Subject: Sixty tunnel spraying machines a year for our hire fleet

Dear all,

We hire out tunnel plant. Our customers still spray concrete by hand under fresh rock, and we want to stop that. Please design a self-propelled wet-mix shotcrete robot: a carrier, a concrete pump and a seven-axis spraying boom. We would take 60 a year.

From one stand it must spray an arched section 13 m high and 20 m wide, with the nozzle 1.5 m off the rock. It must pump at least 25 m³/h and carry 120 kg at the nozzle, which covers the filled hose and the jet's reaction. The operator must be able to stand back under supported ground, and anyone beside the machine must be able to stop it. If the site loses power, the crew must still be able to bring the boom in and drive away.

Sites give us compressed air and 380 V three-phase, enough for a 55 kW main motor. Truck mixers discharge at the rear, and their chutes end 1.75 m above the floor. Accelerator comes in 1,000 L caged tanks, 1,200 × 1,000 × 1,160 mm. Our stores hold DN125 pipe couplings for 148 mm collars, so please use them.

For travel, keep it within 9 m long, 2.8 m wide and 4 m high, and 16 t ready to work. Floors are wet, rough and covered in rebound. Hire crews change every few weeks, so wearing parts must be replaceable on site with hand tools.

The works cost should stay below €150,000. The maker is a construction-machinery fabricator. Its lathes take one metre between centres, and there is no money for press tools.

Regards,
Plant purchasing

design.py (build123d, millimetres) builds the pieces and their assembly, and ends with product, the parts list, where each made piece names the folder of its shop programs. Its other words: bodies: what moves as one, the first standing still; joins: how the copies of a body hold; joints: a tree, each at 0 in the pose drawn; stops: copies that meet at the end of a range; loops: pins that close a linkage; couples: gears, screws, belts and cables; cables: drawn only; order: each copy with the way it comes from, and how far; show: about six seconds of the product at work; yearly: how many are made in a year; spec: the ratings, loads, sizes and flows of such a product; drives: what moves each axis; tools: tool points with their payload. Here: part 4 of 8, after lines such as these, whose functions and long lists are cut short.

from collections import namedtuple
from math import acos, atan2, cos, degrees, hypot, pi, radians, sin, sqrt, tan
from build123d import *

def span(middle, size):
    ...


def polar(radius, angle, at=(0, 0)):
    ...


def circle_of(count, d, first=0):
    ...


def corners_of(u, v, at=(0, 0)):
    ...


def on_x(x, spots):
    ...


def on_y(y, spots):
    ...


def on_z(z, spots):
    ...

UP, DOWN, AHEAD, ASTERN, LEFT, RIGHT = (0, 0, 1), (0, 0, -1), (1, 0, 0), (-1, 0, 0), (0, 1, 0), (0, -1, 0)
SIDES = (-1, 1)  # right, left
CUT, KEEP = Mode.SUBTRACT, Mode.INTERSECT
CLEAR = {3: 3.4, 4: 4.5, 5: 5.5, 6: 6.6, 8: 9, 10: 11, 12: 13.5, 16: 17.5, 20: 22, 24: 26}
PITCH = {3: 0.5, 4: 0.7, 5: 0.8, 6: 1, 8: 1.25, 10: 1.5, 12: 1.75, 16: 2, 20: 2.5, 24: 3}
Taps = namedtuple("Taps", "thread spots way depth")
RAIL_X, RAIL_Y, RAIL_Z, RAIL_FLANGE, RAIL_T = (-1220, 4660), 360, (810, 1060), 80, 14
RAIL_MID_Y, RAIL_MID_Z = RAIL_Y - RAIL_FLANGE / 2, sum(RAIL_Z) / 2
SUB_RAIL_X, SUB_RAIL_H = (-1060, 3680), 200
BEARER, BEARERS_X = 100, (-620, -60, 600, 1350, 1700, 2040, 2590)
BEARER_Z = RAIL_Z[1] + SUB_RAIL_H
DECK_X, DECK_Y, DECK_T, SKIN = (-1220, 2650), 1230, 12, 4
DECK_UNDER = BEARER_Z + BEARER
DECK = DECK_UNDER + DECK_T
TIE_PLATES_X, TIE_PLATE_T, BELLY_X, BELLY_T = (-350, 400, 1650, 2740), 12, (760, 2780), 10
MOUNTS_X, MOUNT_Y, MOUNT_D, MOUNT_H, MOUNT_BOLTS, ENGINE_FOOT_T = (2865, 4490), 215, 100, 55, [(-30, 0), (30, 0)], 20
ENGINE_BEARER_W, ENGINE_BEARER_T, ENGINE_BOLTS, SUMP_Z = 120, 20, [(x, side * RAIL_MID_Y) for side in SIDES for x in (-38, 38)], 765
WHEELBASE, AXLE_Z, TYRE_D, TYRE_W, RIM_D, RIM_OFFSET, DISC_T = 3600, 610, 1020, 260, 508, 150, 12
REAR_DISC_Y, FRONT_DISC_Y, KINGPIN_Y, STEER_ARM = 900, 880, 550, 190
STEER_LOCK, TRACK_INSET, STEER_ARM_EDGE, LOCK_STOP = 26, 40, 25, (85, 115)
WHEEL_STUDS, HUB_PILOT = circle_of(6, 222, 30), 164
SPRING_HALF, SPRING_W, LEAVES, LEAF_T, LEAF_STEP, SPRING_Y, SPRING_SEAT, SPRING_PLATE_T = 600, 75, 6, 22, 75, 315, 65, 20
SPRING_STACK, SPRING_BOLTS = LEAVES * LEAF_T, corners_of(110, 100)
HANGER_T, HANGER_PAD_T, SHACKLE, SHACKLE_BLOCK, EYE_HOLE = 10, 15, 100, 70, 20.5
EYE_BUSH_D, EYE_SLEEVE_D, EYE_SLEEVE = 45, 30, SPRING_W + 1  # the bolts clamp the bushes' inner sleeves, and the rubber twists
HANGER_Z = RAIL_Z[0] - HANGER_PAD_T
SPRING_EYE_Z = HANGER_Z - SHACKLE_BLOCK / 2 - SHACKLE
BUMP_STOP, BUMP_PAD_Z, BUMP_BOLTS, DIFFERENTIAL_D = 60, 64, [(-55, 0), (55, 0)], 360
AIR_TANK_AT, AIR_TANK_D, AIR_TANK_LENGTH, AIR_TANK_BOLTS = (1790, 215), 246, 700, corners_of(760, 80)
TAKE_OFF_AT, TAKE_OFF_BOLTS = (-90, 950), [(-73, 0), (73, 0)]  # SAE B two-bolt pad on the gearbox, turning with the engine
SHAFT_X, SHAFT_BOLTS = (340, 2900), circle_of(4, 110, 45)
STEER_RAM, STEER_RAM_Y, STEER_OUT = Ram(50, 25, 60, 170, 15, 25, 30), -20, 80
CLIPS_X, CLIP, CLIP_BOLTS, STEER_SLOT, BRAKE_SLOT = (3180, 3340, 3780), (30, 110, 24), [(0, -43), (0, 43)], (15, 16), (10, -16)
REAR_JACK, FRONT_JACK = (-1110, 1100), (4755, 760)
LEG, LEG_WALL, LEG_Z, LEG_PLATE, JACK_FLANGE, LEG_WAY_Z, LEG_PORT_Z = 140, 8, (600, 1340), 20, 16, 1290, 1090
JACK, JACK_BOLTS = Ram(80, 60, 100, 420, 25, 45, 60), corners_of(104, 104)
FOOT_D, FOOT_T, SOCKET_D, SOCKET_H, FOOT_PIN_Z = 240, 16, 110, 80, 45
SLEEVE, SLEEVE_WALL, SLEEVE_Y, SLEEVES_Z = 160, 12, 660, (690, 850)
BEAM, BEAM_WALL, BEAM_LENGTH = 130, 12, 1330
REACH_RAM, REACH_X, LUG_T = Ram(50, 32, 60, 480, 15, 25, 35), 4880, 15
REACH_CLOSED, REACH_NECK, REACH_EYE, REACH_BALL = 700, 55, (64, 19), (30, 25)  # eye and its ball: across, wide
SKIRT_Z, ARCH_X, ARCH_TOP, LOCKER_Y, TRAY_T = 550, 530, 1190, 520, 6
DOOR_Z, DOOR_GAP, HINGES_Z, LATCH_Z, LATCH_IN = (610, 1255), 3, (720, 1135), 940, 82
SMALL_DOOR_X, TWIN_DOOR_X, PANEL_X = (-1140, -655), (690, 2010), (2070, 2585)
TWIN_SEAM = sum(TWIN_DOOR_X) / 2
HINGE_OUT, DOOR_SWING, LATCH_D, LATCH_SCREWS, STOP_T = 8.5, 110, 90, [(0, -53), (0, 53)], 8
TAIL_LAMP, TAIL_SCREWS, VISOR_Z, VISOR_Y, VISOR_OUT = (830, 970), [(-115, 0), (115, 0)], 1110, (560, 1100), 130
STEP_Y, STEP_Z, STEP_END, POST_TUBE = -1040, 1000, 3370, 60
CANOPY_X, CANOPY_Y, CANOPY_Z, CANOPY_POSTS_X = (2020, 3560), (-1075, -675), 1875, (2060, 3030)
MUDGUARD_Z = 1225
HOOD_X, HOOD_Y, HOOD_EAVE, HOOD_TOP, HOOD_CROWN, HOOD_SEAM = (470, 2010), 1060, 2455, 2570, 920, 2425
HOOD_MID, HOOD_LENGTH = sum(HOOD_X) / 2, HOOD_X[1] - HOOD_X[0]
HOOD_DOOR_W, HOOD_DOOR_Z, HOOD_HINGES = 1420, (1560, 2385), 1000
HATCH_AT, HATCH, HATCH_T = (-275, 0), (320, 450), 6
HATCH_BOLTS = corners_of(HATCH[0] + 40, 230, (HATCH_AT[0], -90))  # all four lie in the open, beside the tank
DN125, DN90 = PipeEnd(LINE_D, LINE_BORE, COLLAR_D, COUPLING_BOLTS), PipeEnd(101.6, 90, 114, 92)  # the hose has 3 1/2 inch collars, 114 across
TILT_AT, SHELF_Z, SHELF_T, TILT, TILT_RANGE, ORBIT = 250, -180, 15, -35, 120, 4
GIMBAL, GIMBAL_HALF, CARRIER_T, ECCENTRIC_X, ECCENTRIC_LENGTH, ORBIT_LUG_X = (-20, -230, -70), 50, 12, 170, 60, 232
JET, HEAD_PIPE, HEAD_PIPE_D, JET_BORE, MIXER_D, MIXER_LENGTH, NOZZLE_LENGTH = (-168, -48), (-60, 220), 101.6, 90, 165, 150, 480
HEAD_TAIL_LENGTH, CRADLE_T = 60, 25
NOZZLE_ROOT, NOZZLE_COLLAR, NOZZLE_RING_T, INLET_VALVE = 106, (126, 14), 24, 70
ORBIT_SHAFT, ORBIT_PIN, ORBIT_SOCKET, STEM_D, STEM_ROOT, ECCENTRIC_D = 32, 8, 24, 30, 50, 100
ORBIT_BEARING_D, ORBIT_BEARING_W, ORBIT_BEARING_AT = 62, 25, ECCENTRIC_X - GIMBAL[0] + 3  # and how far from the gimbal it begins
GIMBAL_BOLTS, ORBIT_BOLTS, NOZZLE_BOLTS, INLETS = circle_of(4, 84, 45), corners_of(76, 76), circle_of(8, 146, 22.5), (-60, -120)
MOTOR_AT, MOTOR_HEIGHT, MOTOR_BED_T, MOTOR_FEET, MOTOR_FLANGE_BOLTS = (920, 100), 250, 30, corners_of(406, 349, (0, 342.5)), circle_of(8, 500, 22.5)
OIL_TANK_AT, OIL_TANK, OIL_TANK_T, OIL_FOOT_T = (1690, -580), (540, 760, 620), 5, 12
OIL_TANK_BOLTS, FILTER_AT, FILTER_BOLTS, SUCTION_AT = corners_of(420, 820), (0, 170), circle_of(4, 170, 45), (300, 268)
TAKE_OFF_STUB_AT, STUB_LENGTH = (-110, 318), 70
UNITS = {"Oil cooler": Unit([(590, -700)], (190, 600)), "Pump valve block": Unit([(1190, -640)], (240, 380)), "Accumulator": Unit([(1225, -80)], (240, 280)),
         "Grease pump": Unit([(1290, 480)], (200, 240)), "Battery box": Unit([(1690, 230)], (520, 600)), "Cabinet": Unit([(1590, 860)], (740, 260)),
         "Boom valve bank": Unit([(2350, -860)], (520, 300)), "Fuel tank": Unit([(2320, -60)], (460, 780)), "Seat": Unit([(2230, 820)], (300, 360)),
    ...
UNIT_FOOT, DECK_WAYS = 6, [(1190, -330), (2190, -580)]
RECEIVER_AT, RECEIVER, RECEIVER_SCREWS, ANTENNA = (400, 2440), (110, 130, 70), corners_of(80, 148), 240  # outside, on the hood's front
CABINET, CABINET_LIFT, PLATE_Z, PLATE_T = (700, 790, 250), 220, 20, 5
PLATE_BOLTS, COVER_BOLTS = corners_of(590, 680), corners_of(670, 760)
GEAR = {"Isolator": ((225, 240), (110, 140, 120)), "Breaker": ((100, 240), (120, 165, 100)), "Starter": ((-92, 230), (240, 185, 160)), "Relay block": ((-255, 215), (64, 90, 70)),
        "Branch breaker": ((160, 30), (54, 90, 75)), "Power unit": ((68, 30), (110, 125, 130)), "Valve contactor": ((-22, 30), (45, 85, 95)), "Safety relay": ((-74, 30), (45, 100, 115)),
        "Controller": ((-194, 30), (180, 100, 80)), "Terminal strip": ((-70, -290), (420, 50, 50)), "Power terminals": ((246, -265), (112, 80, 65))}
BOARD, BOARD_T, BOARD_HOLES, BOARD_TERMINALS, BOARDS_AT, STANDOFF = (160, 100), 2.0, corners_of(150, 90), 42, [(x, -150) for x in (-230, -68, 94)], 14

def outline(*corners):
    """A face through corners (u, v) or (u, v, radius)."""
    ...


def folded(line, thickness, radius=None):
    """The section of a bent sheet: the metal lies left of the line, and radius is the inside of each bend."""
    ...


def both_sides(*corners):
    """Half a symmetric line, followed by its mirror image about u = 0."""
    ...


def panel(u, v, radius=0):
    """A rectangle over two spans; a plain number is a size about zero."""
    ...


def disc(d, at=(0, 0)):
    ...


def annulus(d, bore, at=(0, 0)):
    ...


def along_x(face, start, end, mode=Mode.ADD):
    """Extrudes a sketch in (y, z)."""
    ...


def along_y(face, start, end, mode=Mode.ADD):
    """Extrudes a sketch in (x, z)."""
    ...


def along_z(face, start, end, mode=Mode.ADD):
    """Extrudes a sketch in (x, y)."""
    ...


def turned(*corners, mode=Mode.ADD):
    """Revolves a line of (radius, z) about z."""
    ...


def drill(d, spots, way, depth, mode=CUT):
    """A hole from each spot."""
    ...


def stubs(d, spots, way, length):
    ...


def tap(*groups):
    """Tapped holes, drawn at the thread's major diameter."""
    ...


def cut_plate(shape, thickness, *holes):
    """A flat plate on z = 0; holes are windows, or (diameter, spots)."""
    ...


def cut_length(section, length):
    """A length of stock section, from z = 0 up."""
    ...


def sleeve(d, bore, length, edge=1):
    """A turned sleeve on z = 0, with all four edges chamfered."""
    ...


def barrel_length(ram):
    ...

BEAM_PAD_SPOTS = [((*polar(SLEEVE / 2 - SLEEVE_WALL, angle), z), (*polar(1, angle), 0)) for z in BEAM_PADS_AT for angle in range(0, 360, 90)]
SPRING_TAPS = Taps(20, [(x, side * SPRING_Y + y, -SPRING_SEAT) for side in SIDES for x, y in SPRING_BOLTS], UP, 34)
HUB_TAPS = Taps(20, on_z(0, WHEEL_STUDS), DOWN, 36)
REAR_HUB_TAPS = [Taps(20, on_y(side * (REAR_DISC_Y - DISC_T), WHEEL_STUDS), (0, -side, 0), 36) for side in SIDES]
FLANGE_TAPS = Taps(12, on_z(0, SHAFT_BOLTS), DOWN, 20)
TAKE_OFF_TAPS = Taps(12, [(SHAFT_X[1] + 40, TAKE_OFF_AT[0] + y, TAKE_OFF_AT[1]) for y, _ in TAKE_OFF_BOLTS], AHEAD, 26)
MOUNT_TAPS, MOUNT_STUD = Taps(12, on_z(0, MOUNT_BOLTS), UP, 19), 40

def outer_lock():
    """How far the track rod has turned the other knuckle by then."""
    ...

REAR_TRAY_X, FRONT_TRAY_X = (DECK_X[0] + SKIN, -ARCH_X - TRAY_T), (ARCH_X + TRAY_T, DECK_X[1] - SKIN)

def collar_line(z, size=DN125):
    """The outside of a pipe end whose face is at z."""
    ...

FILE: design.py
def make_cradle():
    """The rated load at the nozzle bends it with 980 N m: 70 MPa."""
    shape = outline((50, -52, 20), (50, 50, 20), (-60, 50, 60), (JET[0] - 72, JET[1] + 72, 68), (JET[0] - 72, JET[1] - 72, 68), (JET[0] + 50, JET[1] - 72, 68))
    return cut_plate(shape, CRADLE_T, (CLEAR[8], GIMBAL_BOLTS), (STEM_ROOT + 0.2, [(0, 0)]), (HEAD_PIPE_D + 0.2, [JET]))


def make_stem():
    root, seat, shoulder = STEM_ROOT / 2, STEM_D / 2 + 0.005, ORBIT_BEARING_AT - GIMBAL_HALF
    end = shoulder + ORBIT_BEARING_W
    with BuildPart() as stem:
        turned((0, 0), (root - 1, 0), (root, 1), (root, shoulder - 50), (18, shoulder - 10), (18, shoulder), (seat, shoulder), (seat, end - 1), (seat - 1, end), (0, end))
    return stem.part


def make_orbit_inner_ring():
    with BuildPart() as ring:
        turned((STEM_D / 2, 0), (20, 0), (20, 6), (25, 6), (25, ORBIT_BEARING_W - 6), (20, ORBIT_BEARING_W - 6), (20, ORBIT_BEARING_W), (STEM_D / 2, ORBIT_BEARING_W))
        chamfer(ring.edges().filter_by(GeomType.CIRCLE).group_by(SortBy.RADIUS)[0], 1)
    return ring.part


def make_orbit_outer_ring():
    with BuildPart() as ring:
        add(sleeve(ORBIT_BEARING_D, 40.1, ORBIT_BEARING_W))
        along_z(disc(50.1), 5.95, ORBIT_BEARING_W - 5.95, CUT)
    return ring.part


def eccentric_blank():
    with BuildPart() as blank:
        along_z(disc(ECCENTRIC_D), 0, ECCENTRIC_LENGTH)
        chamfer(blank.edges().filter_by(GeomType.CIRCLE), 1)
    return blank.part


def make_eccentric():
    """About the motor's shaft, from its free face on z = 0; the bearing's slanted seat aims at the gimbal."""
    reach = ECCENTRIC_X - GIMBAL[0]
    slant = Vector(sin(radians(ORBIT)), 0, cos(radians(ORBIT)))
    with BuildPart() as eccentric:
        add(eccentric_blank())
        drill(ORBIT_BEARING_D - 0.02, [(0, 0, -reach)], slant, ORBIT_BEARING_AT + ORBIT_BEARING_W)
        drill(ORBIT_BEARING_D - 10, [(0, 0, -reach)], slant, ORBIT_BEARING_AT + ORBIT_BEARING_W + 2)
        drill(ORBIT_SHAFT, [(0, 0, ECCENTRIC_LENGTH)], DOWN, ORBIT_SOCKET)
        drill(ORBIT_PIN, [(0, -ECCENTRIC_D / 2, ECCENTRIC_LENGTH - ORBIT_SOCKET / 2)], LEFT, ECCENTRIC_D)
    return eccentric.part


def make_orbit_pin():
    return cut_length(disc(ORBIT_PIN), 80)


def make_orbit_motor():
    with BuildPart() as motor:
        along_z(panel(100, 100, 12), 0, 12)
        turned((0, -CARRIER_T), (25, -CARRIER_T), (25, 0), (41, 0), (41, 125, 8), (0, 125))
        turned((0, -CARRIER_T), (19.05, -CARRIER_T), (19.05, 19.9), (22.05, 19.9), (22.05, 40.1), (0, 40.1), mode=CUT)
        drill(CLEAR[10], on_z(0, ORBIT_BOLTS), UP, 12)
    return motor.part


def make_orbit_shaft():
    face = ECCENTRIC_X + ECCENTRIC_LENGTH - ORBIT_LUG_X - CARRIER_T
    with BuildPart() as shaft:
        turned((0, face), (19, face), (19, 20), (22, 20), (22, 40), (0, 40))
        along_z(disc(ORBIT_SHAFT - 0.03), face - ORBIT_SOCKET + 1, face)
        drill(ORBIT_PIN, [(0, -ORBIT_SHAFT, face - ORBIT_SOCKET / 2)], LEFT, 2 * ORBIT_SHAFT)
    return shaft.part


def make_head_pipe():
    return cut_length(annulus(HEAD_PIPE_D, JET_BORE), HEAD_PIPE[1] - HEAD_PIPE[0])


def make_head_tail():
    with BuildPart() as tail:
        turned((JET_BORE / 2, 0), (HEAD_PIPE_D / 2, 0), *collar_line(HEAD_TAIL_LENGTH, DN90))
    return tail.part


AIR_RING, AIR_RING_D = 80, 108


def make_mixing_body():
    rim, seat = MIXER_D / 2, MIXER_LENGTH - AIR_RING
    with BuildPart() as body:
        turned((JET_BORE / 2, 0), (56, 0), (rim, 45), (rim, MIXER_LENGTH - 2), (rim - 2, MIXER_LENGTH), (AIR_RING_D / 2 + 1, MIXER_LENGTH), (AIR_RING_D / 2, MIXER_LENGTH - 1),
               (AIR_RING_D / 2, seat), (JET_BORE / 2, seat))
        drill(8, on_z(MIXER_LENGTH, NOZZLE_BOLTS), DOWN, 15)
        for angle in INLETS:
            drill(24, [(*polar(rim, angle), seat + AIR_RING / 2)], (*polar(-1, angle), 0), rim - JET_BORE / 2)
    return body.part


def make_air_ring():
    """Air and accelerator fill the groove and enter the concrete through eight holes."""
    rim, (low, high) = AIR_RING_D / 2 - 0.05, span(AIR_RING / 2, 32)
    with BuildPart() as ring:
        turned((JET_BORE / 2, 0), (rim - 1, 0), (rim, 1), (rim, low), (49, low), (49, high), (rim, high), (rim, AIR_RING - 1), (rim - 1, AIR_RING), (JET_BORE / 2, AIR_RING))
        for k in range(8):
            drill(7, [(*polar(rim, 45 * k), AIR_RING / 2)], (*polar(-1, 45 * k), 0), 15)
    return ring.part


def make_non_return_valve():
    """Keeps grout out of its hose when the nozzle blocks; the poppet is left out"""
    with BuildPart() as valve:
        along_z(outline(*circle_of(6, 36 / cos(pi / 6))), 0, INLET_VALVE - 28)
        along_z(disc(24), -19, INLET_VALVE)
        along_z(disc(18), -19, INLET_VALVE, CUT)
    return valve.part


def make_nozzle():
    root, (collar, width) = NOZZLE_ROOT / 2, NOZZLE_COLLAR
    with BuildPart() as nozzle:
        turned((JET_BORE / 2, 0), (collar / 2, 0), (collar / 2, width), (root, width), (root - 2, 60), (31, NOZZLE_LENGTH - 80), (30, NOZZLE_LENGTH), (25, NOZZLE_LENGTH), (25, NOZZLE_LENGTH - 80))
    return nozzle.part


def make_nozzle_ring():
    """Shuts the nozzle's collar in, and is bolted steel on steel to the mixing body. A blocked nozzle pulls with 48 kN at 75 bar: 15 MPa on the collar, 6 kN a bolt."""
    rim, bore, recess, depth = MIXER_D / 2, NOZZLE_ROOT / 2 + 0.5, NOZZLE_COLLAR[0] / 2 + 0.25, NOZZLE_COLLAR[1]
    with BuildPart() as ring:
        turned((recess + 1, 0), (rim - 1, 0), (rim, 1), (rim, NOZZLE_RING_T - 1), (rim - 1, NOZZLE_RING_T), (bore, NOZZLE_RING_T), (bore, depth + 1), (bore + 1, depth), (recess, depth), (recess, 1))
        drill(CLEAR[8], on_z(0, NOZZLE_BOLTS), UP, NOZZLE_RING_T)
    return ring.part


# ---------------------------------------------------------------- power pack

MOTOR_TAPS = Taps(16, on_y(0, MOTOR_FLANGE_BOLTS), LEFT, 24)


def make_motor():
    """Its flange faces -y."""
    with BuildPart() as motor:
        along_y(outline(*(polar(240 if k % 4 < 2 else 215, 360 * k / 112) for k in range(112))), 70, 640)
        along_y(disc(400), 24, 70)
        along_y(disc(550), 0, 24)
        along_y(disc(470), 640, 830)
        fillet(motor.edges().group_by(Axis.Y)[-1], 50)
        along_z(panel(260, (120, 380), 20), 200, 360)
        for side in SIDES:
            along_z(panel(span(side * 175, 130), span(345, 420), 10), -MOTOR_HEIGHT, 30 - MOTOR_HEIGHT)
            along_z(panel(span(side * 130, 40), span(345, 420)), -MOTOR_HEIGHT, -160)
        drill(CLEAR[20], on_z(-MOTOR_HEIGHT, MOTOR_FEET), UP, 30)
        along_y(disc(65.1), 0, 100, CUT)
        along_y(disc(200.2), 99.9, 600.1, CUT)
        tap(MOTOR_TAPS)
    return motor.part


def make_motor_shaft():
    """Shaft 65 with its 18 key."""
    with BuildPart() as shaft:
        along_y(disc(65), -140, 100)
        along_y(disc(200), 100, 600)
        along_y(panel(18, (20, 36.5)), -140, -20)
    return shaft.part


def make_motor_bed():
    return cut_plate(panel(110, span(345, 440), 10), MOTOR_BED_T, (20, [(0, y) for _, y in MOTOR_FEET[:2]]))


def make_pump_stack():
    """Bell housing, two piston pumps and two gear pumps in line, from z = 0 up."""
    with BuildPart() as stack:
        turned((100, 0), (275, 0), (275, 20), (205, 20), (130, 200), (130, 220), (20.05, 220), (20.05, 180), (100, 180))
        for size, start, end in ((240, 220, 480), (200, 480, 690), (130, 690, 780), (110, 780, 860)):
            along_z(panel(size, size, size / 5), start, end)
        turned((0, 180), (20.05, 180), (20.05, 239.9), (40.05, 239.9), (40.05, 440.1), (0, 440.1), mode=CUT)
        drill(CLEAR[16], on_z(0, MOTOR_FLANGE_BOLTS), UP, 20)
    return stack.part


def make_pump_shaft():
    with BuildPart() as shaft:
        turned((32.55, 25), (65, 25), (65, 170), (20, 170), (20, 240), (40, 240), (40, 440), (0, 440), (0, 140), (32.55, 140))
        along_z(panel(18.05, (20, 37)), 25, 140, CUT)
    return shaft.part


def make_oil_tank_shell():
    length, width, height = OIL_TANK
    with BuildPart() as shell:
        along_x(folded(both_sides((-width / 2, height), (-width / 2, 0)), OIL_TANK_T, 8), *span(0, length))
        drill(41, [(*TAKE_OFF_STUB_AT, 0)], UP, OIL_TANK_T)
    return shell.part


def oil_tank_end(*holes):
    _, width, height = OIL_TANK
    return cut_plate(outline(*both_sides((width / 2 - OIL_TANK_T, OIL_TANK_T, 8), (width / 2 - OIL_TANK_T, height))), OIL_TANK_T, *holes)


def make_oil_tank_back():
    return oil_tank_end((68, [SUCTION_AT]))


def make_oil_tank_front():
    return oil_tank_end()

def make_oil_tank_lid():
    return cut_plate(panel(OIL_TANK[0] + 10, OIL_TANK[1] + 10, 8), 10, (132, [FILTER_AT]), (8, [(FILTER_AT[0] + x, FILTER_AT[1] + y) for x, y in FILTER_BOLTS]))


def make_oil_tank_foot():
    return cut_plate(panel(80, OIL_TANK[1] + 110, 8), OIL_FOOT_T, (CLEAR[12], [(0, y) for _, y in OIL_TANK_BOLTS[:2]]))


def make_suction_stub():
    return cut_length(annulus(76.1, 68.1), STUB_LENGTH)


def make_take_off_stub():
    return cut_length(annulus(48.3, 40.3), STUB_LENGTH)


def make_return_filter():
    with BuildPart() as housing:
        turned((0, -330), (65, -330, 20), (65, 0), (98, 0), (98, 12), (72, 12), (72, 100, 12), (30, 100), (30, 140, 8), (0, 140))
        along_x(disc(56, (0, 55)), -115, 0)
        drill(CLEAR[8], on_z(0, FILTER_BOLTS), UP, 12)
    return housing.part


# ---------------------------------------------------------------- units on the deck


def unit_bolts(name):
    return corners_of(*(size - 26 for size in UNITS[name].foot))


def unit_foot(name):
    along_z(panel(*UNITS[name].foot, 8), 0, UNIT_FOOT)
    drill(CLEAR[8], on_z(0, unit_bolts(name)), UP, UNIT_FOOT)


def make_oil_cooler():
    with BuildPart() as cooler:
        unit_foot("Oil cooler")
        along_z(panel((-90, 10), 520, 10), UNIT_FOOT, 860)
        along_x(disc(460, (0, 520)), 10, 90)
    return cooler.part


def valve_sections(count, pitch, size, height):
    """A row of valve sections along x, with a coil at each end of each."""
    for k in range(count):
        x = (k - (count - 1) / 2) * pitch
        along_z(panel(span(x, pitch - 3), size, 4), height - 110, height)
        along_y(disc(pitch - 8, (x, height - 55)), *span(0, size + 130))


def make_pump_valve_block():
    with BuildPart() as block:
        unit_foot("Pump valve block")
        along_z(panel(220, 280, 6), UNIT_FOOT, 170)
        valve_sections(5, 43, 140, 280)
    return block.part


def make_boom_valve_bank():
    with BuildPart() as bank:
        unit_foot("Boom valve bank")
        along_z(panel(450, 200, 6), UNIT_FOOT, 250)
        valve_sections(8, 54, 150, 360)
        stubs(12, [(54 * (k - 3.5), -50, 360) for k in range(8)], UP, 90)
        along_z(panel((-192, 108), (-140, -100), 4), 60, 170)
        stubs(12, [(42 * (k - 4), -140, 140) for k in range(7)], RIGHT, 70)
    return bank.part


def make_accumulator():
    with BuildPart() as bottle:
        unit_foot("Accumulator")
        turned((0, UNIT_FOOT), (60, UNIT_FOOT), (60, 110), (110, 110, 45), (110, 700, 85), (20, 700), (20, 740), (0, 740))
    return bottle.part


def make_grease_pump():
    with BuildPart() as pump:
        unit_foot("Grease pump")
        along_z(panel(160, 160, 15), UNIT_FOOT, 160)
        turned((0, 160), (78, 160), (78, 420, 15), (0, 420))
    return pump.part


def closed_box(name, height, radius):
    length, width = UNITS[name].foot
    with BuildPart() as box:
        along_z(panel(length, width - 70, radius), UNIT_FOOT, height)
        fillet(box.edges().group_by(Axis.Z)[-1], radius - 2)
        unit_foot(name)
        stubs(70, [(length / 4, -width / 4, height)], UP, 35)
    return box.part


def make_battery_box():
    return closed_box("Battery box", 280, 12)


def make_fuel_tank():
    return closed_box("Fuel tank", 390, 45)


def make_seat():
    with BuildPart() as seat:
        along_y(outline((-190, 340, 20), (200, 340, 20), (210, 440, 40), (-110, 430, 40), (-140, 840, 30), (-210, 840, 30)), -230, 230)
        along_z(panel(220, 260, 30), UNIT_FOOT, 340)
        unit_foot("Seat")
    return seat.part


def make_steering_column():
    with BuildPart() as column:
        unit_foot("Steering column")
        along_z(panel(100, 110, 15), UNIT_FOOT, 170)
        turned((0, 170), (28, 170), (28, 720), (0, 720))
        along_z(panel(330, 30), 700, 712)
        along_z(annulus(350, 300), 694, 718)
    return column.part


def treadle(name):
    """A floor pedal on the housing of its valve or sender; its travel is left out"""
    with BuildPart() as pedal:
        unit_foot(name)
        along_z(panel(100, 56, 8), UNIT_FOOT, 70)
        along_y(outline((-60, 50), (-48, 44), (80, 190, 4), (70, 199, 4)), -25, 25)
    return pedal.part


def make_brake_pedal():
    return treadle("Brake pedal")


def make_throttle_pedal():
    return treadle("Throttle pedal")


def make_drive_console():
    """Gear selector, parking brake lever, key switch, light switch and horn button, beside the seat."""
    with BuildPart() as console:
        unit_foot("Drive console")
        along_z(panel(190, 110, 12), UNIT_FOOT, 400)
        for x, length in ((55, 110), (-10, 70)):
            stubs(12, [(x, 0, 400)], UP, length)
            stubs(32, [(x, 0, 400 + length)], UP, 36)
        stubs(24, [(-65, y, 400) for y in (-34, 0, 34)], UP, 14)
    return console.part


def make_dosing_pump():
    with BuildPart() as pump:
        along_y(disc(300, (0, 190)), -110, 0)
        fillet(pump.edges(), 18)
        along_y(disc(130, (0, 190)), 0, 190)
        along_z(panel(150, (-100, 60)), UNIT_FOOT, 130)
        stubs(44, [(0, -55, z) for z in (90, 290)], AHEAD, 170)
        unit_foot("Dosing pump")
    return pump.part


def make_air_valve_set():
    with BuildPart() as valves:
        unit_foot("Air valve set")
        along_z(panel(90, 150, 10), UNIT_FOOT, 180)
        along_y(disc(64, (0, 130)), -140, 140)
        turned((0, 180), (42, 180), (42, 300, 10), (0, 300))
    return valves.part


def make_stop_station():
    with BuildPart() as station:
        unit_foot("Stop station")
        along_z(panel(76, 76, 8), UNIT_FOOT, 70)
        turned((0, 70), (14, 70), (14, 88), (22, 88), (22, 102, 8), (0, 102))
    return station.part


def make_horn():
    with BuildPart() as horn:
        unit_foot("Horn")
        turned((0, UNIT_FOOT), (30, UNIT_FOOT), (30, 35), (52, 40), (52, 58, 6), (18, 62), (0, 62))
    return horn.part


def make_reversing_alarm():
    """Sounds toward -x."""
    with BuildPart() as alarm:
        unit_foot("Reversing alarm")
        along_z(panel(60, 80, 8), UNIT_FOOT, 85)
        drill(56, [(-30, 0, 46)], AHEAD, 10)
    return alarm.part


def make_local_panel():
    """Faces astern, beside the hopper: motor start and stop, safety reset, local or radio, pump forward and reverse, and a display of the oil pressure."""
    with BuildPart() as desk:
        unit_foot("Local panel")
        along_z(panel(120, 250, 10), UNIT_FOOT, 240)
        stubs(28, on_x(-60, [(y, z) for y in (-75, 0, 75) for z in (55, 115)]), ASTERN, 16)
        along_x(panel(120, (160, 220), 5), -64, -60)
    return desk.part


def make_radio_transmitter():
    """In its charging cradle: two joysticks and a stop button."""
    with BuildPart() as transmitter:
        unit_foot("Radio transmitter")
        along_z(panel(280, 140, 25), UNIT_FOOT, 60)
        along_z(panel(260, 124, 20), 60, 130)
        for side in SIDES:
            stubs(10, [(side * 80, 0, 130)], UP, 40)
            stubs(24, [(side * 80, 0, 170)], UP, 24)
        stubs(36, [(0, 0, 130)], UP, 26)
    return transmitter.part


def make_radio_receiver():
    """Its leads leave through its back; the whip antenna stands above the hood."""
    width, height, depth = RECEIVER
    with BuildPart() as receiver:
        along_z(panel(width, height + 36, 6), 0, 4)
        along_z(panel(width, height, 10), 4, depth)
        for d, length in ((18, 30), (7, ANTENNA)):
            stubs(d, [(0, height / 2, depth - 20)], LEFT, length)
        drill(CLEAR[5], on_z(0, RECEIVER_SCREWS), UP, 4)
    return receiver.part


# ---------------------------------------------------------------- cabinet

CABINET_MID = CABINET_LIFT + CABINET[1] / 2
CABINET_TAPS = (Taps(8, [(x, PLATE_Z - CABINET[2] / 2, CABINET_MID + z) for x, z in PLATE_BOLTS], RIGHT, 16),
                Taps(6, [(x, CABINET[2] / 2, CABINET_MID + z) for x, z in COVER_BOLTS], RIGHT, 16))
CABINET_GLANDS = [(-240, 0), *((x, -70) for x in (-110, -40, 40, 120, 230, -190, -250))]  # the trailing cable, five for 24 V, two for the motor


def make_cabinet():
    """Open toward +y, on two legs, with cable glands in its floor."""
    width, height, depth = CABINET
    with BuildPart() as cabinet:
        along_y(panel(width, span(CABINET_MID, height), 4), *span(0, depth))
        along_y(panel(width - 4, span(CABINET_MID, height - 4), 2), 2 - depth / 2, depth / 2 - 20, CUT)
        along_y(panel(width - 46, span(CABINET_MID, height - 46), 2), 0, depth / 2, CUT)
        for side in SIDES:
            along_z(panel(span(side * (width / 2 - 40), 40), depth - 70), UNIT_FOOT, CABINET_LIFT)
        unit_foot("Cabinet")
        stubs(24, CABINET_TAPS[0].spots, RIGHT, PLATE_Z - 1)
        stubs(56, on_z(CABINET_LIFT, CABINET_GLANDS), DOWN, 30)
        drill(42, on_z(CABINET_LIFT + 2, CABINET_GLANDS), DOWN, 32)
        tap(*CABINET_TAPS)
    return cabinet.part


def make_cabinet_cover():
    return cut_plate(panel(*CABINET[:2], 4), 3, (CLEAR[6], COVER_BOLTS), (12, [GEAR["Isolator"][0]]),
                     (CLEAR[5], [(GEAR["Isolator"][0][0] + x, GEAR["Isolator"][0][1] + y) for x, y, _ in HANDLE_TAPS.spots]))


HANDLE_TAPS = Taps(5, [(side * 24, 0, 0) for side in SIDES], UP, 10)


def make_isolator_handle():
    """Works the isolator through the closed cover."""
    with BuildPart() as handle:
        along_z(panel(70, 70, 8), 0, 14)
        along_z(panel(18, 64, 8), 14, 40)
        along_z(disc(10), PLATE_Z + PLATE_T + GEAR["Isolator"][1][2] - CABINET[2] - 3, 0)
        tap(HANDLE_TAPS)
    return handle.part


def gear_screws(name):
    (x, y), (_, height, _) = GEAR[name]
    return [(x, y + side * (height / 2 + 9)) for side in SIDES]


BOARD_POSTS = [(x + u, y + v) for x, y in BOARDS_AT for u, v in BOARD_HOLES]


def make_mounting_plate():
    return cut_plate(panel(630, 720, 5), PLATE_T, (CLEAR[8], PLATE_BOLTS), (5, [spot for name in GEAR for spot in gear_screws(name)]), (4.2, BOARD_POSTS))


def switchgear(name):
    """A housing with stepped terminal rows, and a fixing lug at top and bottom."""
    width, height, depth = GEAR[name][1]
    with BuildPart() as unit:
        along_x(outline(*both_sides((height / 2, 0), (height / 2, 0.7 * depth), (0.28 * height, 0.7 * depth), (0.28 * height, depth, 3))), *span(0, width))
        along_z(panel(24, height + 36, 4), 0, 4)
        drill(CLEAR[5], [(0, side * (height / 2 + 9), 0) for side in SIDES], UP, 4)
    return unit.part


def make_isolator():
    return switchgear("Isolator")


def make_breaker():
    return switchgear("Breaker")


def make_starter():
    return switchgear("Starter")


def make_power_unit():
    return switchgear("Power unit")


def make_relay_block():
    return switchgear("Relay block")


def make_branch_breaker():
    return switchgear("Branch breaker")


def make_valve_contactor():
    return switchgear("Valve contactor")


def make_safety_relay():
    return switchgear("Safety relay")


def make_controller():
    return switchgear("Controller")


def make_power_terminals():
    return switchgear("Power terminals")


def make_terminal_strip():
    return switchgear("Terminal strip")


def make_valve_driver():
    return cut_plate(panel(*BOARD, 3), BOARD_T, (3.2, BOARD_HOLES))


def make_board_post():
    return cut_length(annulus(4.2, 3), STANDOFF)


# ---------------------------------------------------------------- the list of pieces and where their copies stand

S235, S355, WEAR_STEEL, CR_MO, C45, BRONZE = "mild steel S235", "structural steel S355", "wear steel 450 HB", "alloy steel 42CrMo4", "steel C45", "phosphor bronze"
YELLOW, DARK, BLACK, GREY, ZINC, RUBBER = "#e2a906 paint", "#3a3d3f paint", "#1c1d1e paint", "#7d8080 paint", "zinc steel", "black rubber"
# Sizes that are used all over the machine are one piece each; their places are kept by use too
STOCK_BOLTS = "M6x16", "M8x16", "M8x25", "M8x35", "M10x25", "M12x25", "M12x30", "M12x35", "M12x50", "M16x40", "M16x45", "M16x50", "M16x80", "M20x50"
STOCK = {"ISO7045 M5x10": "Screw M5x10", "ISO4762 M20x80": "Cap screw M20x80", **{f"ISO4032 {size}": f"Nut {size}" for size in ("M12", "M16", "M20")},
         **{f"ISO4017 {size}": f"Bolt {size}" for size in STOCK_BOLTS}}
PIECES, PLACES, COPIES, BODIES = {}, {}, {}, {"frame": []}
JOINS, JOINTS, STOPS, LOOPS, COUPLES, DRIVES, CABLES = [], [], [], [], [], [], []
HERE, HALF_TURN = Location(), Rot(0, 0, 180)


def listed(name, entry, places):
    """Lists a piece; places gives, for each body, where its copies stand."""
    piece = STOCK.get(entry.get("bought"), name)
    PIECES[piece], COPIES[name] = entry, []
    for body, spots in places.items():
        for spot in spots if isinstance(spots, list) else [spots]:
            for key in {name, piece}:
                PLACES.setdefault(key, []).append(spot)
            COPIES[name].append(f"{piece}-{len(PLACES[piece])}")
            BODIES.setdefault(body, []).append(COPIES[name][-1])


def made(name, material=S235, finish=YELLOW, **places):
    listed(name, {"folder": name.lower().replace(" ", "_").replace("-", "_"), "material": material, "finish": finish}, places)


def threads_of(taps):
    return [{"male": False, "d": t.thread, "pitch": PITCH[t.thread], "from": list(spot), "to": list(Vector(spot) + Vector(t.way) * t.depth)} for t in taps for spot in t.spots]


def bought(name, what, kg, finish, material="steel", taps=(), **places):
    listed(name, {"bought": what, "finish": finish, "material": material, "grams": round(1000 * kg), **({"threads": threads_of(taps)} if taps else {})}, places)


def male_thread(name, d, start, end, pitch=None):
    """Lists a thread along a piece's own z."""
    PIECES[name].setdefault("threads", []).append({"male": True, "d": d, "pitch": pitch or PITCH[d], "from": [0, 0, start], "to": [0, 0, end]})


def standard(name, what, **places):
    listed(name, {"bought": what}, places)


def copies(name, piece):
    return [place * piece for place in PLACES[name]]


def aim(at, z, x=None):
    """A place whose own z, and x if given, point the ways named."""
    return Location(Plane(origin=at, z_dir=z, x_dir=x) if x else Plane(origin=at, z_dir=z))


def facing(way, spots, *frames):
    """A place at each spot of each frame, with its own z along way: a bolt's head points so."""
    return [frame * aim(spot, way) for frame in frames or [HERE] for spot in spots]


def side_plate(y, thickness, frame=HERE):
    """Stands up a plate that is drawn in (x, z), with its middle at y."""
    return frame * aim((0, y + thickness / 2, 0), RIGHT, AHEAD)


def cross_plate(x, frame=HERE):
    """Stands up a plate that is drawn in (y, z), from x forward."""
    return frame * aim((x, 0, 0), AHEAD, LEFT)


def point(frame, *at):
    return [round(c, 4) for c in (frame * Pos(*at or (0, 0, 0))).position]


def heading(frame, way):
    return [round(c, 6) for c in (frame * Pos(*way)).position - frame.position]


def joint(name, kind, on, moves, frame, axis=UP, **words):
    """A joint through the origin of a frame, about or along one of that frame's directions."""
    JOINTS.append({"name": name, "type": kind, "on": on, "moves": moves, "at": point(frame), "axis": heading(frame, axis), **words})


def drive(name, fixed, moving, rated, peak, speed, brake=True):
    DRIVES.append({"joint": name, "by": [fixed, moving], "rated": rated, "peak": peak, "speed": speed, "brake": brake})


def ram_slide(name, on, moves, frame, ram, out, barrel, rod, bar=None, speed=None, brake=True):
    """The slide of a cylinder that stands so far out, with its stroke ends as stops; with an oil pressure it is a drive."""
    ends = [-out, ram.stroke - out]
    joint(name, "slide", on, moves, frame, range=ends)
    STOPS.extend({"joint": name, "at": end, "between": [rod, barrel]} for end in ends)
    if bar:
        force = round(0.1 * bar * pi / 4 * ram.bore**2, -2)
        drive(name, barrel, rod, force, 1.25 * force, speed, brake)


# Frame
made("Rail", S355, frame=[Pos(0, side * RAIL_Y, RAIL_MID_Z) * Rot(90 * side, 0, 0) for side in SIDES])
made("Nut plate", S355, frame=[side_plate(side * (RAIL_Y - RAIL_T - 10), 20) for side in SIDES])
made("Sub rail", S355, frame=[aim((SUB_RAIL_X[0], side * RAIL_MID_Y, RAIL_Z[1] + SUB_RAIL_H / 2), AHEAD, LEFT) for side in SIDES])
made("Cross tube", S355, frame=facing(LEFT, [(x, RAIL_T - RAIL_Y, RAIL_MID_Z) for x in (1450, 2040, 2600)]))
made("Tie plate", S355, frame=[side_plate(side * (RAIL_Y + TIE_PLATE_T / 2), TIE_PLATE_T, Pos(x, 0, 0)) for side in SIDES for x in TIE_PLATES_X])
made("Belly plate", S355, frame=Pos(0, 0, RAIL_Z[0] - BELLY_T))
made("Bearer", S355, frame=[aim((x, SKIN - DECK_Y, BEARER_Z + BEARER / 2), LEFT, UP) for x in BEARERS_X])
made("Jack beam", S355, frame=aim((REAR_JACK[0], LEG / 2 - REAR_JACK[1], BEARER_Z), LEFT, UP))
made("Jack beam seat", S355, frame=[aim((REAR_JACK[0], side * RAIL_MID_Y, RAIL_Z[1]), UP, LEFT) for side in SIDES])
made("Front plate", S355, frame=cross_plate(RAIL_X[1]))

# Jacks: each place lies on the floor, under its leg
JACKS = {"rear right": ("frame", Pos(REAR_JACK[0], -REAR_JACK[1])), "rear left": ("frame", Pos(*REAR_JACK)),
         "front right": ("right_beam", Pos(FRONT_JACK[0], -FRONT_JACK[1])), "front left": ("left_beam", Pos(*FRONT_JACK))}
JACK_TOP = aim((0, 0, LEG_Z[0] - LEG_PLATE - JACK_FLANGE + barrel_length(JACK)), DOWN, AHEAD)


def at_legs(*spots):
    places = {}
    for body, floor in JACKS.values():
        places.setdefault(body, []).extend(floor * spot for spot in spots)
    return places


def at_feet(spot):
    return {name.replace(" ", "_") + "_foot": floor * spot for name, (_, floor) in JACKS.items()}


made("Leg", S355, **at_legs(Pos(0, 0, LEG_Z[0])))
made("Leg cap", S355, **at_legs(Pos(0, 0, LEG_Z[1])))
made("Leg plate", S355, **at_legs(Pos(0, 0, LEG_Z[0] - LEG_PLATE)))
JACK_UNIT = "hydraulic jack cylinder 80/60 x 420, flange mounted, with pilot check valves"
bought("Jack barrel", JACK_UNIT, 16, YELLOW, **at_legs(JACK_TOP))
bought("Jack rod", JACK_UNIT, 15, "chrome", **at_feet(JACK_TOP * Pos(0, 0, JACK.stroke)))
standard("Jack bolt", "ISO4017 M12x35", **at_legs(*facing(DOWN, on_z(LEG_Z[0] - LEG_PLATE - JACK_FLANGE, JACK_BOLTS))))
made("Foot", S355, **at_feet(HERE))
made("Foot socket", S355, **at_feet(Pos(0, 0, FOOT_T)))
made("Foot rib", S355, **{body: [side_plate(0, 10, foot * turn) for turn in (HERE, HALF_TURN)] for body, foot in at_feet(Pos(0, 0, FOOT_T)).items()})
standard("Foot bolt", "ISO4017 M12x130", **at_feet(aim((0, -SOCKET_D / 2, FOOT_T + FOOT_PIN_Z), RIGHT)))
standard("Foot nut", "ISO4032 M12", **at_feet(aim((0, SOCKET_D / 2, FOOT_T + FOOT_PIN_Z), LEFT)))
for k, (name, (body, floor)) in enumerate(JACKS.items(), 1):
    ram_slide(f"{name} jack", body, name.replace(" ", "_") + "_foot", floor * JACK_TOP, JACK, JACK.stroke, f"Jack barrel-{k}", f"Jack rod-{k}", 160, 40)

# Outriggers: each place lies on the beam's axis at the middle of its leg, with z outward
BEAMS = {f"{name}_beam": aim((FRONT_JACK[0], side * FRONT_JACK[1], z), (0, side, 0), AHEAD) for name, side, z in zip(("right", "left"), SIDES, SLEEVES_Z)}
REACH_BASE = Pos(REACH_X - FRONT_JACK[0], 0, -REACH_CLOSED)
made("Outrigger sleeve", S355, frame=[beam * Pos(0, 0, -FRONT_JACK[1] - SLEEVE_Y) for beam in BEAMS.values()])
made("Outrigger beam", S355, **{body: beam * Pos(0, 0, -LEG / 2 - BEAM_LENGTH) for body, beam in BEAMS.items()})
made("Hose shield", **{body: aim((FRONT_JACK[0] - LEG / 2 - 3 + 3 * side, side * (FRONT_JACK[1] + LEG / 2), LEG_Z[1]), (-side, 0, 0), (0, -side, 0))
                       for body, side in zip(BEAMS, SIDES)})
made("Beam pad", BRONZE, "bronze", frame=[tube * aim(spot, way, UP if spot[2] > SLEEVE_Y else DOWN) for tube in PLACES["Outrigger sleeve"] for spot, way in BEAM_PAD_SPOTS])
JOINS += [[pad, f"Outrigger sleeve-{k // len(BEAM_PAD_SPOTS) + 1}", "press"] for k, pad in enumerate(COPIES["Beam pad"])]
SLEEVE_EYES, LEG_EYES = [beam * REACH_BASE for beam in BEAMS.values()], {body: [beam * REACH_BASE * Pos(0, 0, REACH_CLOSED)] for body, beam in BEAMS.items()}


def fork(eyes):
    return [side_plate(side * (REACH_BALL[1] + LUG_T) / 2, LUG_T, eye) for eye in eyes for side in SIDES]


def on_forks(way):
    return {body: [aim(eye.position + Vector(way) * (REACH_BALL[1] / 2 + LUG_T), way) for eye in eyes] for body, eyes in {"frame": SLEEVE_EYES, **LEG_EYES}.items()}


made("Sleeve lug", S355, frame=fork(SLEEVE_EYES))
made("Leg lug", S355, **{body: fork(eyes) for body, eyes in LEG_EYES.items()})
REACH_UNIT = "hydraulic cylinder 50/32 x 480 with spherical eyes"
bought("Reach barrel", REACH_UNIT, 4.9, BLACK, frame=SLEEVE_EYES)
bought("Reach rod", REACH_UNIT, 4.4, "chrome", **dict(zip(BEAMS, SLEEVE_EYES)))
standard("Reach bolt", "ISO4762 M20x80", **on_forks(UP))
standard("Reach nut", "ISO4032 M20", **on_forks(DOWN))
for k, (body, beam) in enumerate(BEAMS.items(), 1):
    ram_slide(body.replace("_beam", " outrigger"), "frame", body, beam * REACH_BASE, REACH_RAM, 0, f"Reach barrel-{k}", f"Reach rod-{k}", 160, 60, False)

# Springs, axles and drive line
REAR_AXLE, FRONT_AXLE = Pos(0, 0, AXLE_Z), Pos(WHEELBASE, 0, AXLE_Z)
SPRINGS = [axle * Pos(0, side * SPRING_Y) for axle in (REAR_AXLE, FRONT_AXLE) for side in SIDES]
EYES = [spring * Pos(end * SPRING_HALF, 0, SPRING_EYE_Z - AXLE_Z) for spring in SPRINGS for end in SIDES]
SHACKLE_PINS = [eye * Pos(0, 0, SHACKLE) for eye in EYES[::2]]
HANGER_HALF, SPRING_UNDER = EYE_SLEEVE / 2 + HANGER_T, -SPRING_SEAT - SPRING_STACK - SPRING_PLATE_T
EYE_SIDES = [(eye, 1 if eye.position.Y > 0 else -1) for eye in EYES + SHACKLE_PINS]
BUMP_STOPS = [Pos(x, side * RAIL_MID_Y, RAIL_Z[0]) for x in (0, WHEELBASE) for side in SIDES]
made("Hanger pad", S355, frame=[eye * Pos(0, 0, HANGER_Z - SPRING_EYE_Z) for eye in EYES])
made("Spring hanger", S355, frame=[side_plate(side * (HANGER_HALF - HANGER_T / 2), HANGER_T, eye) for eye in EYES[1::2] for side in SIDES])
made("Shackle block", S355, frame=[side_plate(0, SPRING_W, pin) for pin in SHACKLE_PINS])
bought("Shackle bush", "spring eye bush 20 x 45 x 76, rubber between steel sleeves", 0.45, BLACK, frame=PLACES["Shackle block"])
JOINS += [[bush, block, "press"] for bush, block in zip(COPIES["Shackle bush"], COPIES["Shackle block"])]
made("Shackle", S355, BLACK, frame=[side_plate(side * (HANGER_HALF - HANGER_T / 2), HANGER_T, eye) for eye in EYES[::2] for side in SIDES])
bought("Leaf spring", "truck leaf spring 1200 x 75, six leaves of 22, with bushed eyes", 68, BLACK, frame=SPRINGS)
standard("Spring eye bolt", "ISO4017 M20x120", frame=[eye * aim((0, side * HANGER_HALF, 0), (0, side, 0)) for eye, side in EYE_SIDES])
standard("Spring eye nut", "ISO4032 M20", frame=[eye * aim((0, -side * HANGER_HALF, 0), (0, -side, 0)) for eye, side in EYE_SIDES])
made("Spring plate", S355, BLACK, frame=[spring * Pos(0, 0, SPRING_UNDER) for spring in SPRINGS])
standard("Axle bolt", "ISO4017 M20x180", frame=facing(DOWN, on_z(SPRING_UNDER, SPRING_BOLTS), *SPRINGS))
bought("Bump stop", "truck bump stop 60 high: 30 of rubber on a steel foot", 1.3, BLACK, frame=BUMP_STOPS)
standard("Bump stop bolt", "ISO4017 M12x25", frame=facing(DOWN, on_z(-8, BUMP_BOLTS), *BUMP_STOPS))

DRIVE_AXLE = "truck drive axle 13 t with bevel reducer 6.33:1, drum brakes and spring-brake air chambers"
DIESEL = "diesel motor 85 kW with radiator, power-shift gearbox, pump drive, steering pump, brake compressor, fuel stop solenoid and 24 V alternator"
PINION_FLANGE, GEARBOX_FLANGE = aim((SHAFT_X[0], 0, AXLE_Z), AHEAD, LEFT), aim((SHAFT_X[1], 0, AXLE_Z), ASTERN, LEFT)
bought("Rear axle", DRIVE_AXLE, 345, BLACK, taps=[SPRING_TAPS], frame=REAR_AXLE)
bought("Rear hubs", DRIVE_AXLE, 260, DARK, taps=REAR_HUB_TAPS, rear_wheels=REAR_AXLE)
bought("Axle pinion", DRIVE_AXLE, 14, BLACK, taps=[FLANGE_TAPS], propeller=PINION_FLANGE)
bought("Engine", DIESEL, 980, BLACK, taps=[TAKE_OFF_TAPS], frame=HERE)
TAKE_OFF, AIR_TANK = aim((SHAFT_X[1] + 40, *TAKE_OFF_AT), ASTERN, LEFT), aim((*AIR_TANK_AT, RAIL_Z[0] - BELLY_T), DOWN, AHEAD)
bought("Take-off pump", "gear pump 32 cm3, 210 bar, SAE B flange", 9, BLACK, "cast iron", frame=TAKE_OFF)
standard("Take-off bolt", "ISO4017 M12x35", frame=facing(UP, on_z(14, TAKE_OFF_BOLTS), TAKE_OFF))
bought("Air tank", "two-circuit brake air tank 30 L, 8 bar, with dryer, governor and protection valve", 18, BLACK, frame=AIR_TANK)
standard("Air tank bolt", "ISO4017 M8x16", frame=facing(UP, on_z(UNIT_FOOT, AIR_TANK_BOLTS), AIR_TANK))
bought("Gearbox flange", DIESEL, 7, BLACK, taps=[FLANGE_TAPS], propeller=GEARBOX_FLANGE)
ENGINE_BEARERS, MOUNTS = [Pos(x, 0, RAIL_Z[0] - ENGINE_BEARER_T) for x in MOUNTS_X], [Pos(x, side * MOUNT_Y, RAIL_Z[0]) for x in MOUNTS_X for side in SIDES]
made("Engine bearer", S355, BLACK, frame=ENGINE_BEARERS)
standard("Engine bolt", "ISO4017 M12x50", frame=facing(DOWN, on_z(0, ENGINE_BOLTS), *ENGINE_BEARERS))
standard("Engine nut", "ISO4032 M12", frame=facing(UP, on_z(ENGINE_BEARER_T + RAIL_T, ENGINE_BOLTS), *ENGINE_BEARERS))
bought("Engine mount", "captive rubber engine mount 100 x 55 for 4 kN, between steel plates, M16 stud", 1.7, RUBBER, "rubber NR", [MOUNT_TAPS], frame=MOUNTS)
male_thread("Engine mount", 16, MOUNT_H, MOUNT_H + MOUNT_STUD)
standard("Mount bolt", "ISO4017 M12x35", frame=facing(DOWN, on_z(-ENGINE_BEARER_T, MOUNT_BOLTS), *MOUNTS))
standard("Mount nut", "ISO4032 M16", frame=[mount * Pos(0, 0, MOUNT_H + ENGINE_FOOT_T) for mount in MOUNTS])
bought("Propeller shaft", "cardan shaft 2560 long, 140 flanges", 42, BLACK, propeller=PINION_FLANGE)
standard("Shaft bolt", "ISO4017 M12x30", propeller=facing(UP, on_z(12, SHAFT_BOLTS), PINION_FLANGE, GEARBOX_FLANGE))
joint("travel", "hinge", "frame", "rear_wheels", REAR_AXLE, LEFT)
joint("propeller shaft", "hinge", "frame", "propeller", PINION_FLANGE)
COUPLES.append({"follows": "propeller shaft", "drive": "travel", "ratio": 6.33, "between": ["Axle pinion-1", "Rear hubs-1"], "unit": True})
# The torque is that of first gear, the speed that of top gear. The pedal brakes all four drums; without air, springs put the rear ones on
drive("travel", "Engine-1", "Gearbox flange-1", 12000, 15000, 560)

STEER_AXLE = "truck steer axle 6 t with air drum brakes, lock stops, track rod and 50/25 steering cylinder"
KINGPINS = [FRONT_AXLE * Pos(0, side * KINGPIN_Y) for side in SIDES]
FRONT_HUBS = {f"{name}_wheel": FRONT_AXLE * aim((0, side * (FRONT_DISC_Y - DISC_T), 0), (0, side, 0), AHEAD) for name, side in zip(("right", "left"), SIDES)}
TRACK_ROD, STEER_BASE = KINGPINS[0] * Pos(-STEER_ARM, TRACK_INSET, 12), FRONT_AXLE * aim((STEER_ARM, STEER_RAM_Y, 28), LEFT, AHEAD)
bought("Front axle", STEER_AXLE, 79, BLACK, taps=[SPRING_TAPS], frame=FRONT_AXLE)
bought("Right knuckle", STEER_AXLE, 19, BLACK, right_knuckle=KINGPINS[0])
bought("Left knuckle", STEER_AXLE, 19, BLACK, left_knuckle=KINGPINS[1])
bought("Front hub", STEER_AXLE, 85, DARK, taps=[HUB_TAPS], **FRONT_HUBS)
bought("Track rod", STEER_AXLE, 6.5, BLACK, track_rod=TRACK_ROD)
bought("Steering barrel", STEER_AXLE, 2.8, BLACK, steering_barrel=STEER_BASE)
bought("Steering rod", STEER_AXLE, 2.5, "chrome", steering_rod=STEER_BASE * Pos(0, 0, STEER_OUT))
joint("steer", "hinge", "frame", "left_knuckle", KINGPINS[1], range=[-outer_lock(), STEER_LOCK])
STOPS += [{"joint": "steer", "at": end, "between": [f"{name} knuckle-1", "Front axle-1"]} for name, end in (("Right", -outer_lock()), ("Left", STEER_LOCK))]
joint("right kingpin", "hinge", "frame", "right_knuckle", KINGPINS[0])
joint("track rod", "hinge", "right_knuckle", "track_rod", TRACK_ROD)
joint("steering cylinder", "hinge", "frame", "steering_barrel", STEER_BASE, LEFT)
ram_slide("steering stroke", "steering_barrel", "steering_rod", STEER_BASE, STEER_RAM, STEER_OUT, "Steering barrel-1", "Steering rod-1")
LOOPS += [{"between": [link, "left_knuckle"], "at": point(KINGPINS[1], *at, 28), "axis": list(UP)} for link, at in (("track_rod", (-STEER_ARM, -TRACK_INSET)), ("steering_rod", (STEER_ARM, 0)))]
drive("steer", "Steering barrel-1", "Steering rod-1", 3400, 4200, 15, False)
for body, hub in FRONT_HUBS.items():
    joint(body.replace("_", " front "), "hinge", body.replace("wheel", "knuckle"), body, hub)
CLIPS = {side: [aim((x, side * (RAIL_Y - RAIL_T), RAIL_MID_Z), (0, -side, 0), (side, 0, 0)) for x in CLIPS_X[:count]] for side, count in zip(SIDES, (2, 3))}
CROSS_CLIP = aim((MOUNTS_X[0], 0, RAIL_Z[0] - ENGINE_BEARER_T), DOWN, RIGHT)
bought("Hose clip", "split hose clip for two 15 and two 10 hoses, PP with cover plate", 0.09, "#1c1d1e plastic", "PP", frame=[*CLIPS[-1], *CLIPS[1], CROSS_CLIP])
standard("Clip bolt", "ISO4017 M8x35", frame=facing(UP, on_z(CLIP[2], CLIP_BOLTS), *PLACES["Hose clip"]))

# Wheels: the rear twins stand disc to disc
TWINS = [REAR_AXLE * aim((0, side * REAR_DISC_Y, 0), (0, way * side, 0), AHEAD) for side in SIDES for way in (1, -1)]
WHEELS = {"rear_wheels": TWINS, **{body: hub * Pos(0, 0, DISC_T) for body, hub in FRONT_HUBS.items()}}
bought("Wheel", "wheel 9.00-20 on a 7.0-20 six-stud disc rim", 45, "#5f6262 paint", **WHEELS)
bought("Tyre", "wheel 9.00-20 on a 7.0-20 six-stud disc rim", 55, RUBBER, "rubber", **WHEELS)
standard("Rear wheel bolt", "ISO4017 M20x55", rear_wheels=facing(UP, on_z(DISC_T, WHEEL_STUDS), *TWINS[::2]))
standard("Front wheel bolt", "ISO4017 M20x45", **{body: facing(UP, on_z(DISC_T, WHEEL_STUDS), hub) for body, hub in FRONT_HUBS.items()})


# Deck and lockers
SIDE_NAMES = {-1: "right", 1: "left"}
SKINS = {side: side_plate(side * (DECK_Y - SKIN / 2), SKIN) for side in SIDES}
BEHIND_SKIN = {side: side_plate(side * (DECK_Y - SKIN - STOP_T / 2), STOP_T) for side in SIDES}
for name in ("Rear deck", "Middle deck", "Front deck"):
    made(name, frame=Pos(0, 0, DECK_UNDER))
made("Hatch cover", frame=Pos(0, 0, DECK))
standard("Hatch bolt", "ISO4017 M8x16", frame=facing(UP, on_z(DECK + HATCH_T, HATCH_BOLTS)))
made("Skirt", frame=list(SKINS.values()))
made("Wheel arch", frame=[side_plate(side * (DECK_Y - SKIN + LOCKER_Y) / 2, DECK_Y - SKIN - LOCKER_Y) for side in SIDES])
made("Rear tray", frame=[Pos(sum(REAR_TRAY_X) / 2, side * LOCKER_Y) * Rot(0, 0, 90 - 90 * side) for side in SIDES])
made("Front tray", frame=[Pos(sum(FRONT_TRAY_X) / 2, side * LOCKER_Y) * Rot(0, 0, 90 - 90 * side) for side in SIDES])
for name, x in (("Rear wall", DECK_X[0] + SKIN / 2), ("Front wall", DECK_X[1] - SKIN / 2)):
    made(name, frame=[aim((x - side * SKIN / 2, 0, 0), (side, 0, 0), (0, side, 0)) for side in SIDES])
made("Rear bar", frame=aim((DECK_X[0] + POST_TUBE / 2, -LOCKER_Y, SKIRT_Z + 40), LEFT, AHEAD))
made("Visor", frame=[Pos(DECK_X[0], side * sum(VISOR_Y) / 2, VISOR_Z) * HALF_TURN for side in SIDES])
made("Visor cheek", frame=[side_plate(side * (VISOR_Y[1] - 2), 4, Pos(DECK_X[0], 0, VISOR_Z)) for side in SIDES])
TAIL_LAMPS = [aim((DECK_X[0], side * TAIL_LAMP[0], TAIL_LAMP[1]), ASTERN, LEFT) for side in SIDES]
bought("Tail lamp", "LED tail and stop lamp 24 V 6 W", 0.5, "#b3261e plastic", "plastic", frame=TAIL_LAMPS)
standard("Tail lamp screw", "ISO7045 M4x12", frame=facing(UP, on_z(8, TAIL_SCREWS), *TAIL_LAMPS))
made("Step post", frame=Pos(DECK_X[1] - SKIN - POST_TUBE / 2, STEP_Y, SKIRT_Z + TRAY_T))
made("Step beam", frame=aim((DECK_X[1], STEP_Y, STEP_Z), AHEAD, LEFT))
made("Long post", frame=Pos(CANOPY_POSTS_X[1], STEP_Y + 5, STEP_Z + POST_TUBE / 2))
made("Short post", frame=[Pos(CANOPY_POSTS_X[0], y, DECK) for y in (STEP_Y + 5, CANOPY_Y[1] - 40)])
made("Canopy", frame=Pos(0, 0, CANOPY_Z))
made("Mudguard", S235, BLACK, frame=[side_plate(side * (RAIL_Y + 260), 520, Pos(WHEELBASE, 0, MUDGUARD_Z)) for side in SIDES])

# Doors: each place lies on the hinge line in the skin's outer face, with x across the door and z outward
HOOD_SIDES = {side: Pos(HOOD_MID, 0, 0) * Rot(0, 0, 90 - 90 * side) for side in SIDES}
DOORS = {f"{SIDE_NAMES[side]}_{name}": aim((x, side * DECK_Y, LATCH_Z), (0, side, 0), (way, 0, 0)) for side in SIDES
         for name, x, way in (("small_door", SMALL_DOOR_X[0], 1), ("first_leaf", TWIN_DOOR_X[1], -1), ("second_leaf", TWIN_DOOR_X[0], 1))}
HOOD_DOORS = {f"{SIDE_NAMES[side]}_hood_door": aim((HOOD_MID, side * HOOD_Y, HOOD_DOOR_Z[1]), (0, side, 0), DOWN) for side in SIDES}

DOOR_WIDTHS = {"small_door": SMALL_DOOR_X[1] - SMALL_DOOR_X[0], "first_leaf": TWIN_SEAM - TWIN_DOOR_X[0], "hood_door": HOOD_DOOR_Z[1] - HOOD_DOOR_Z[0]}


def upright(door):
    """The door's place, turned over if its own y would point down."""
    return door * Pos(0, 0, -SKIN) if heading(door, LEFT)[2] > 0 else door * Rot(180, 0, 0)


for name in ("Small door", "First leaf", "Second leaf"):
    made(name, **{body: upright(door) for body, door in DOORS.items() if body.endswith(name.lower().replace(" ", "_"))})
made("Side panel", frame=list(SKINS.values()))
made("Mullion", frame=[plate * Pos(TWIN_SEAM, 0) for plate in BEHIND_SKIN.values()])
made("Lap tab", **{f"{SIDE_NAMES[side]}_second_leaf": side_plate(side * (DECK_Y - 1.5 * SKIN), SKIN, Pos(TWIN_SEAM, 0)) for side in SIDES})
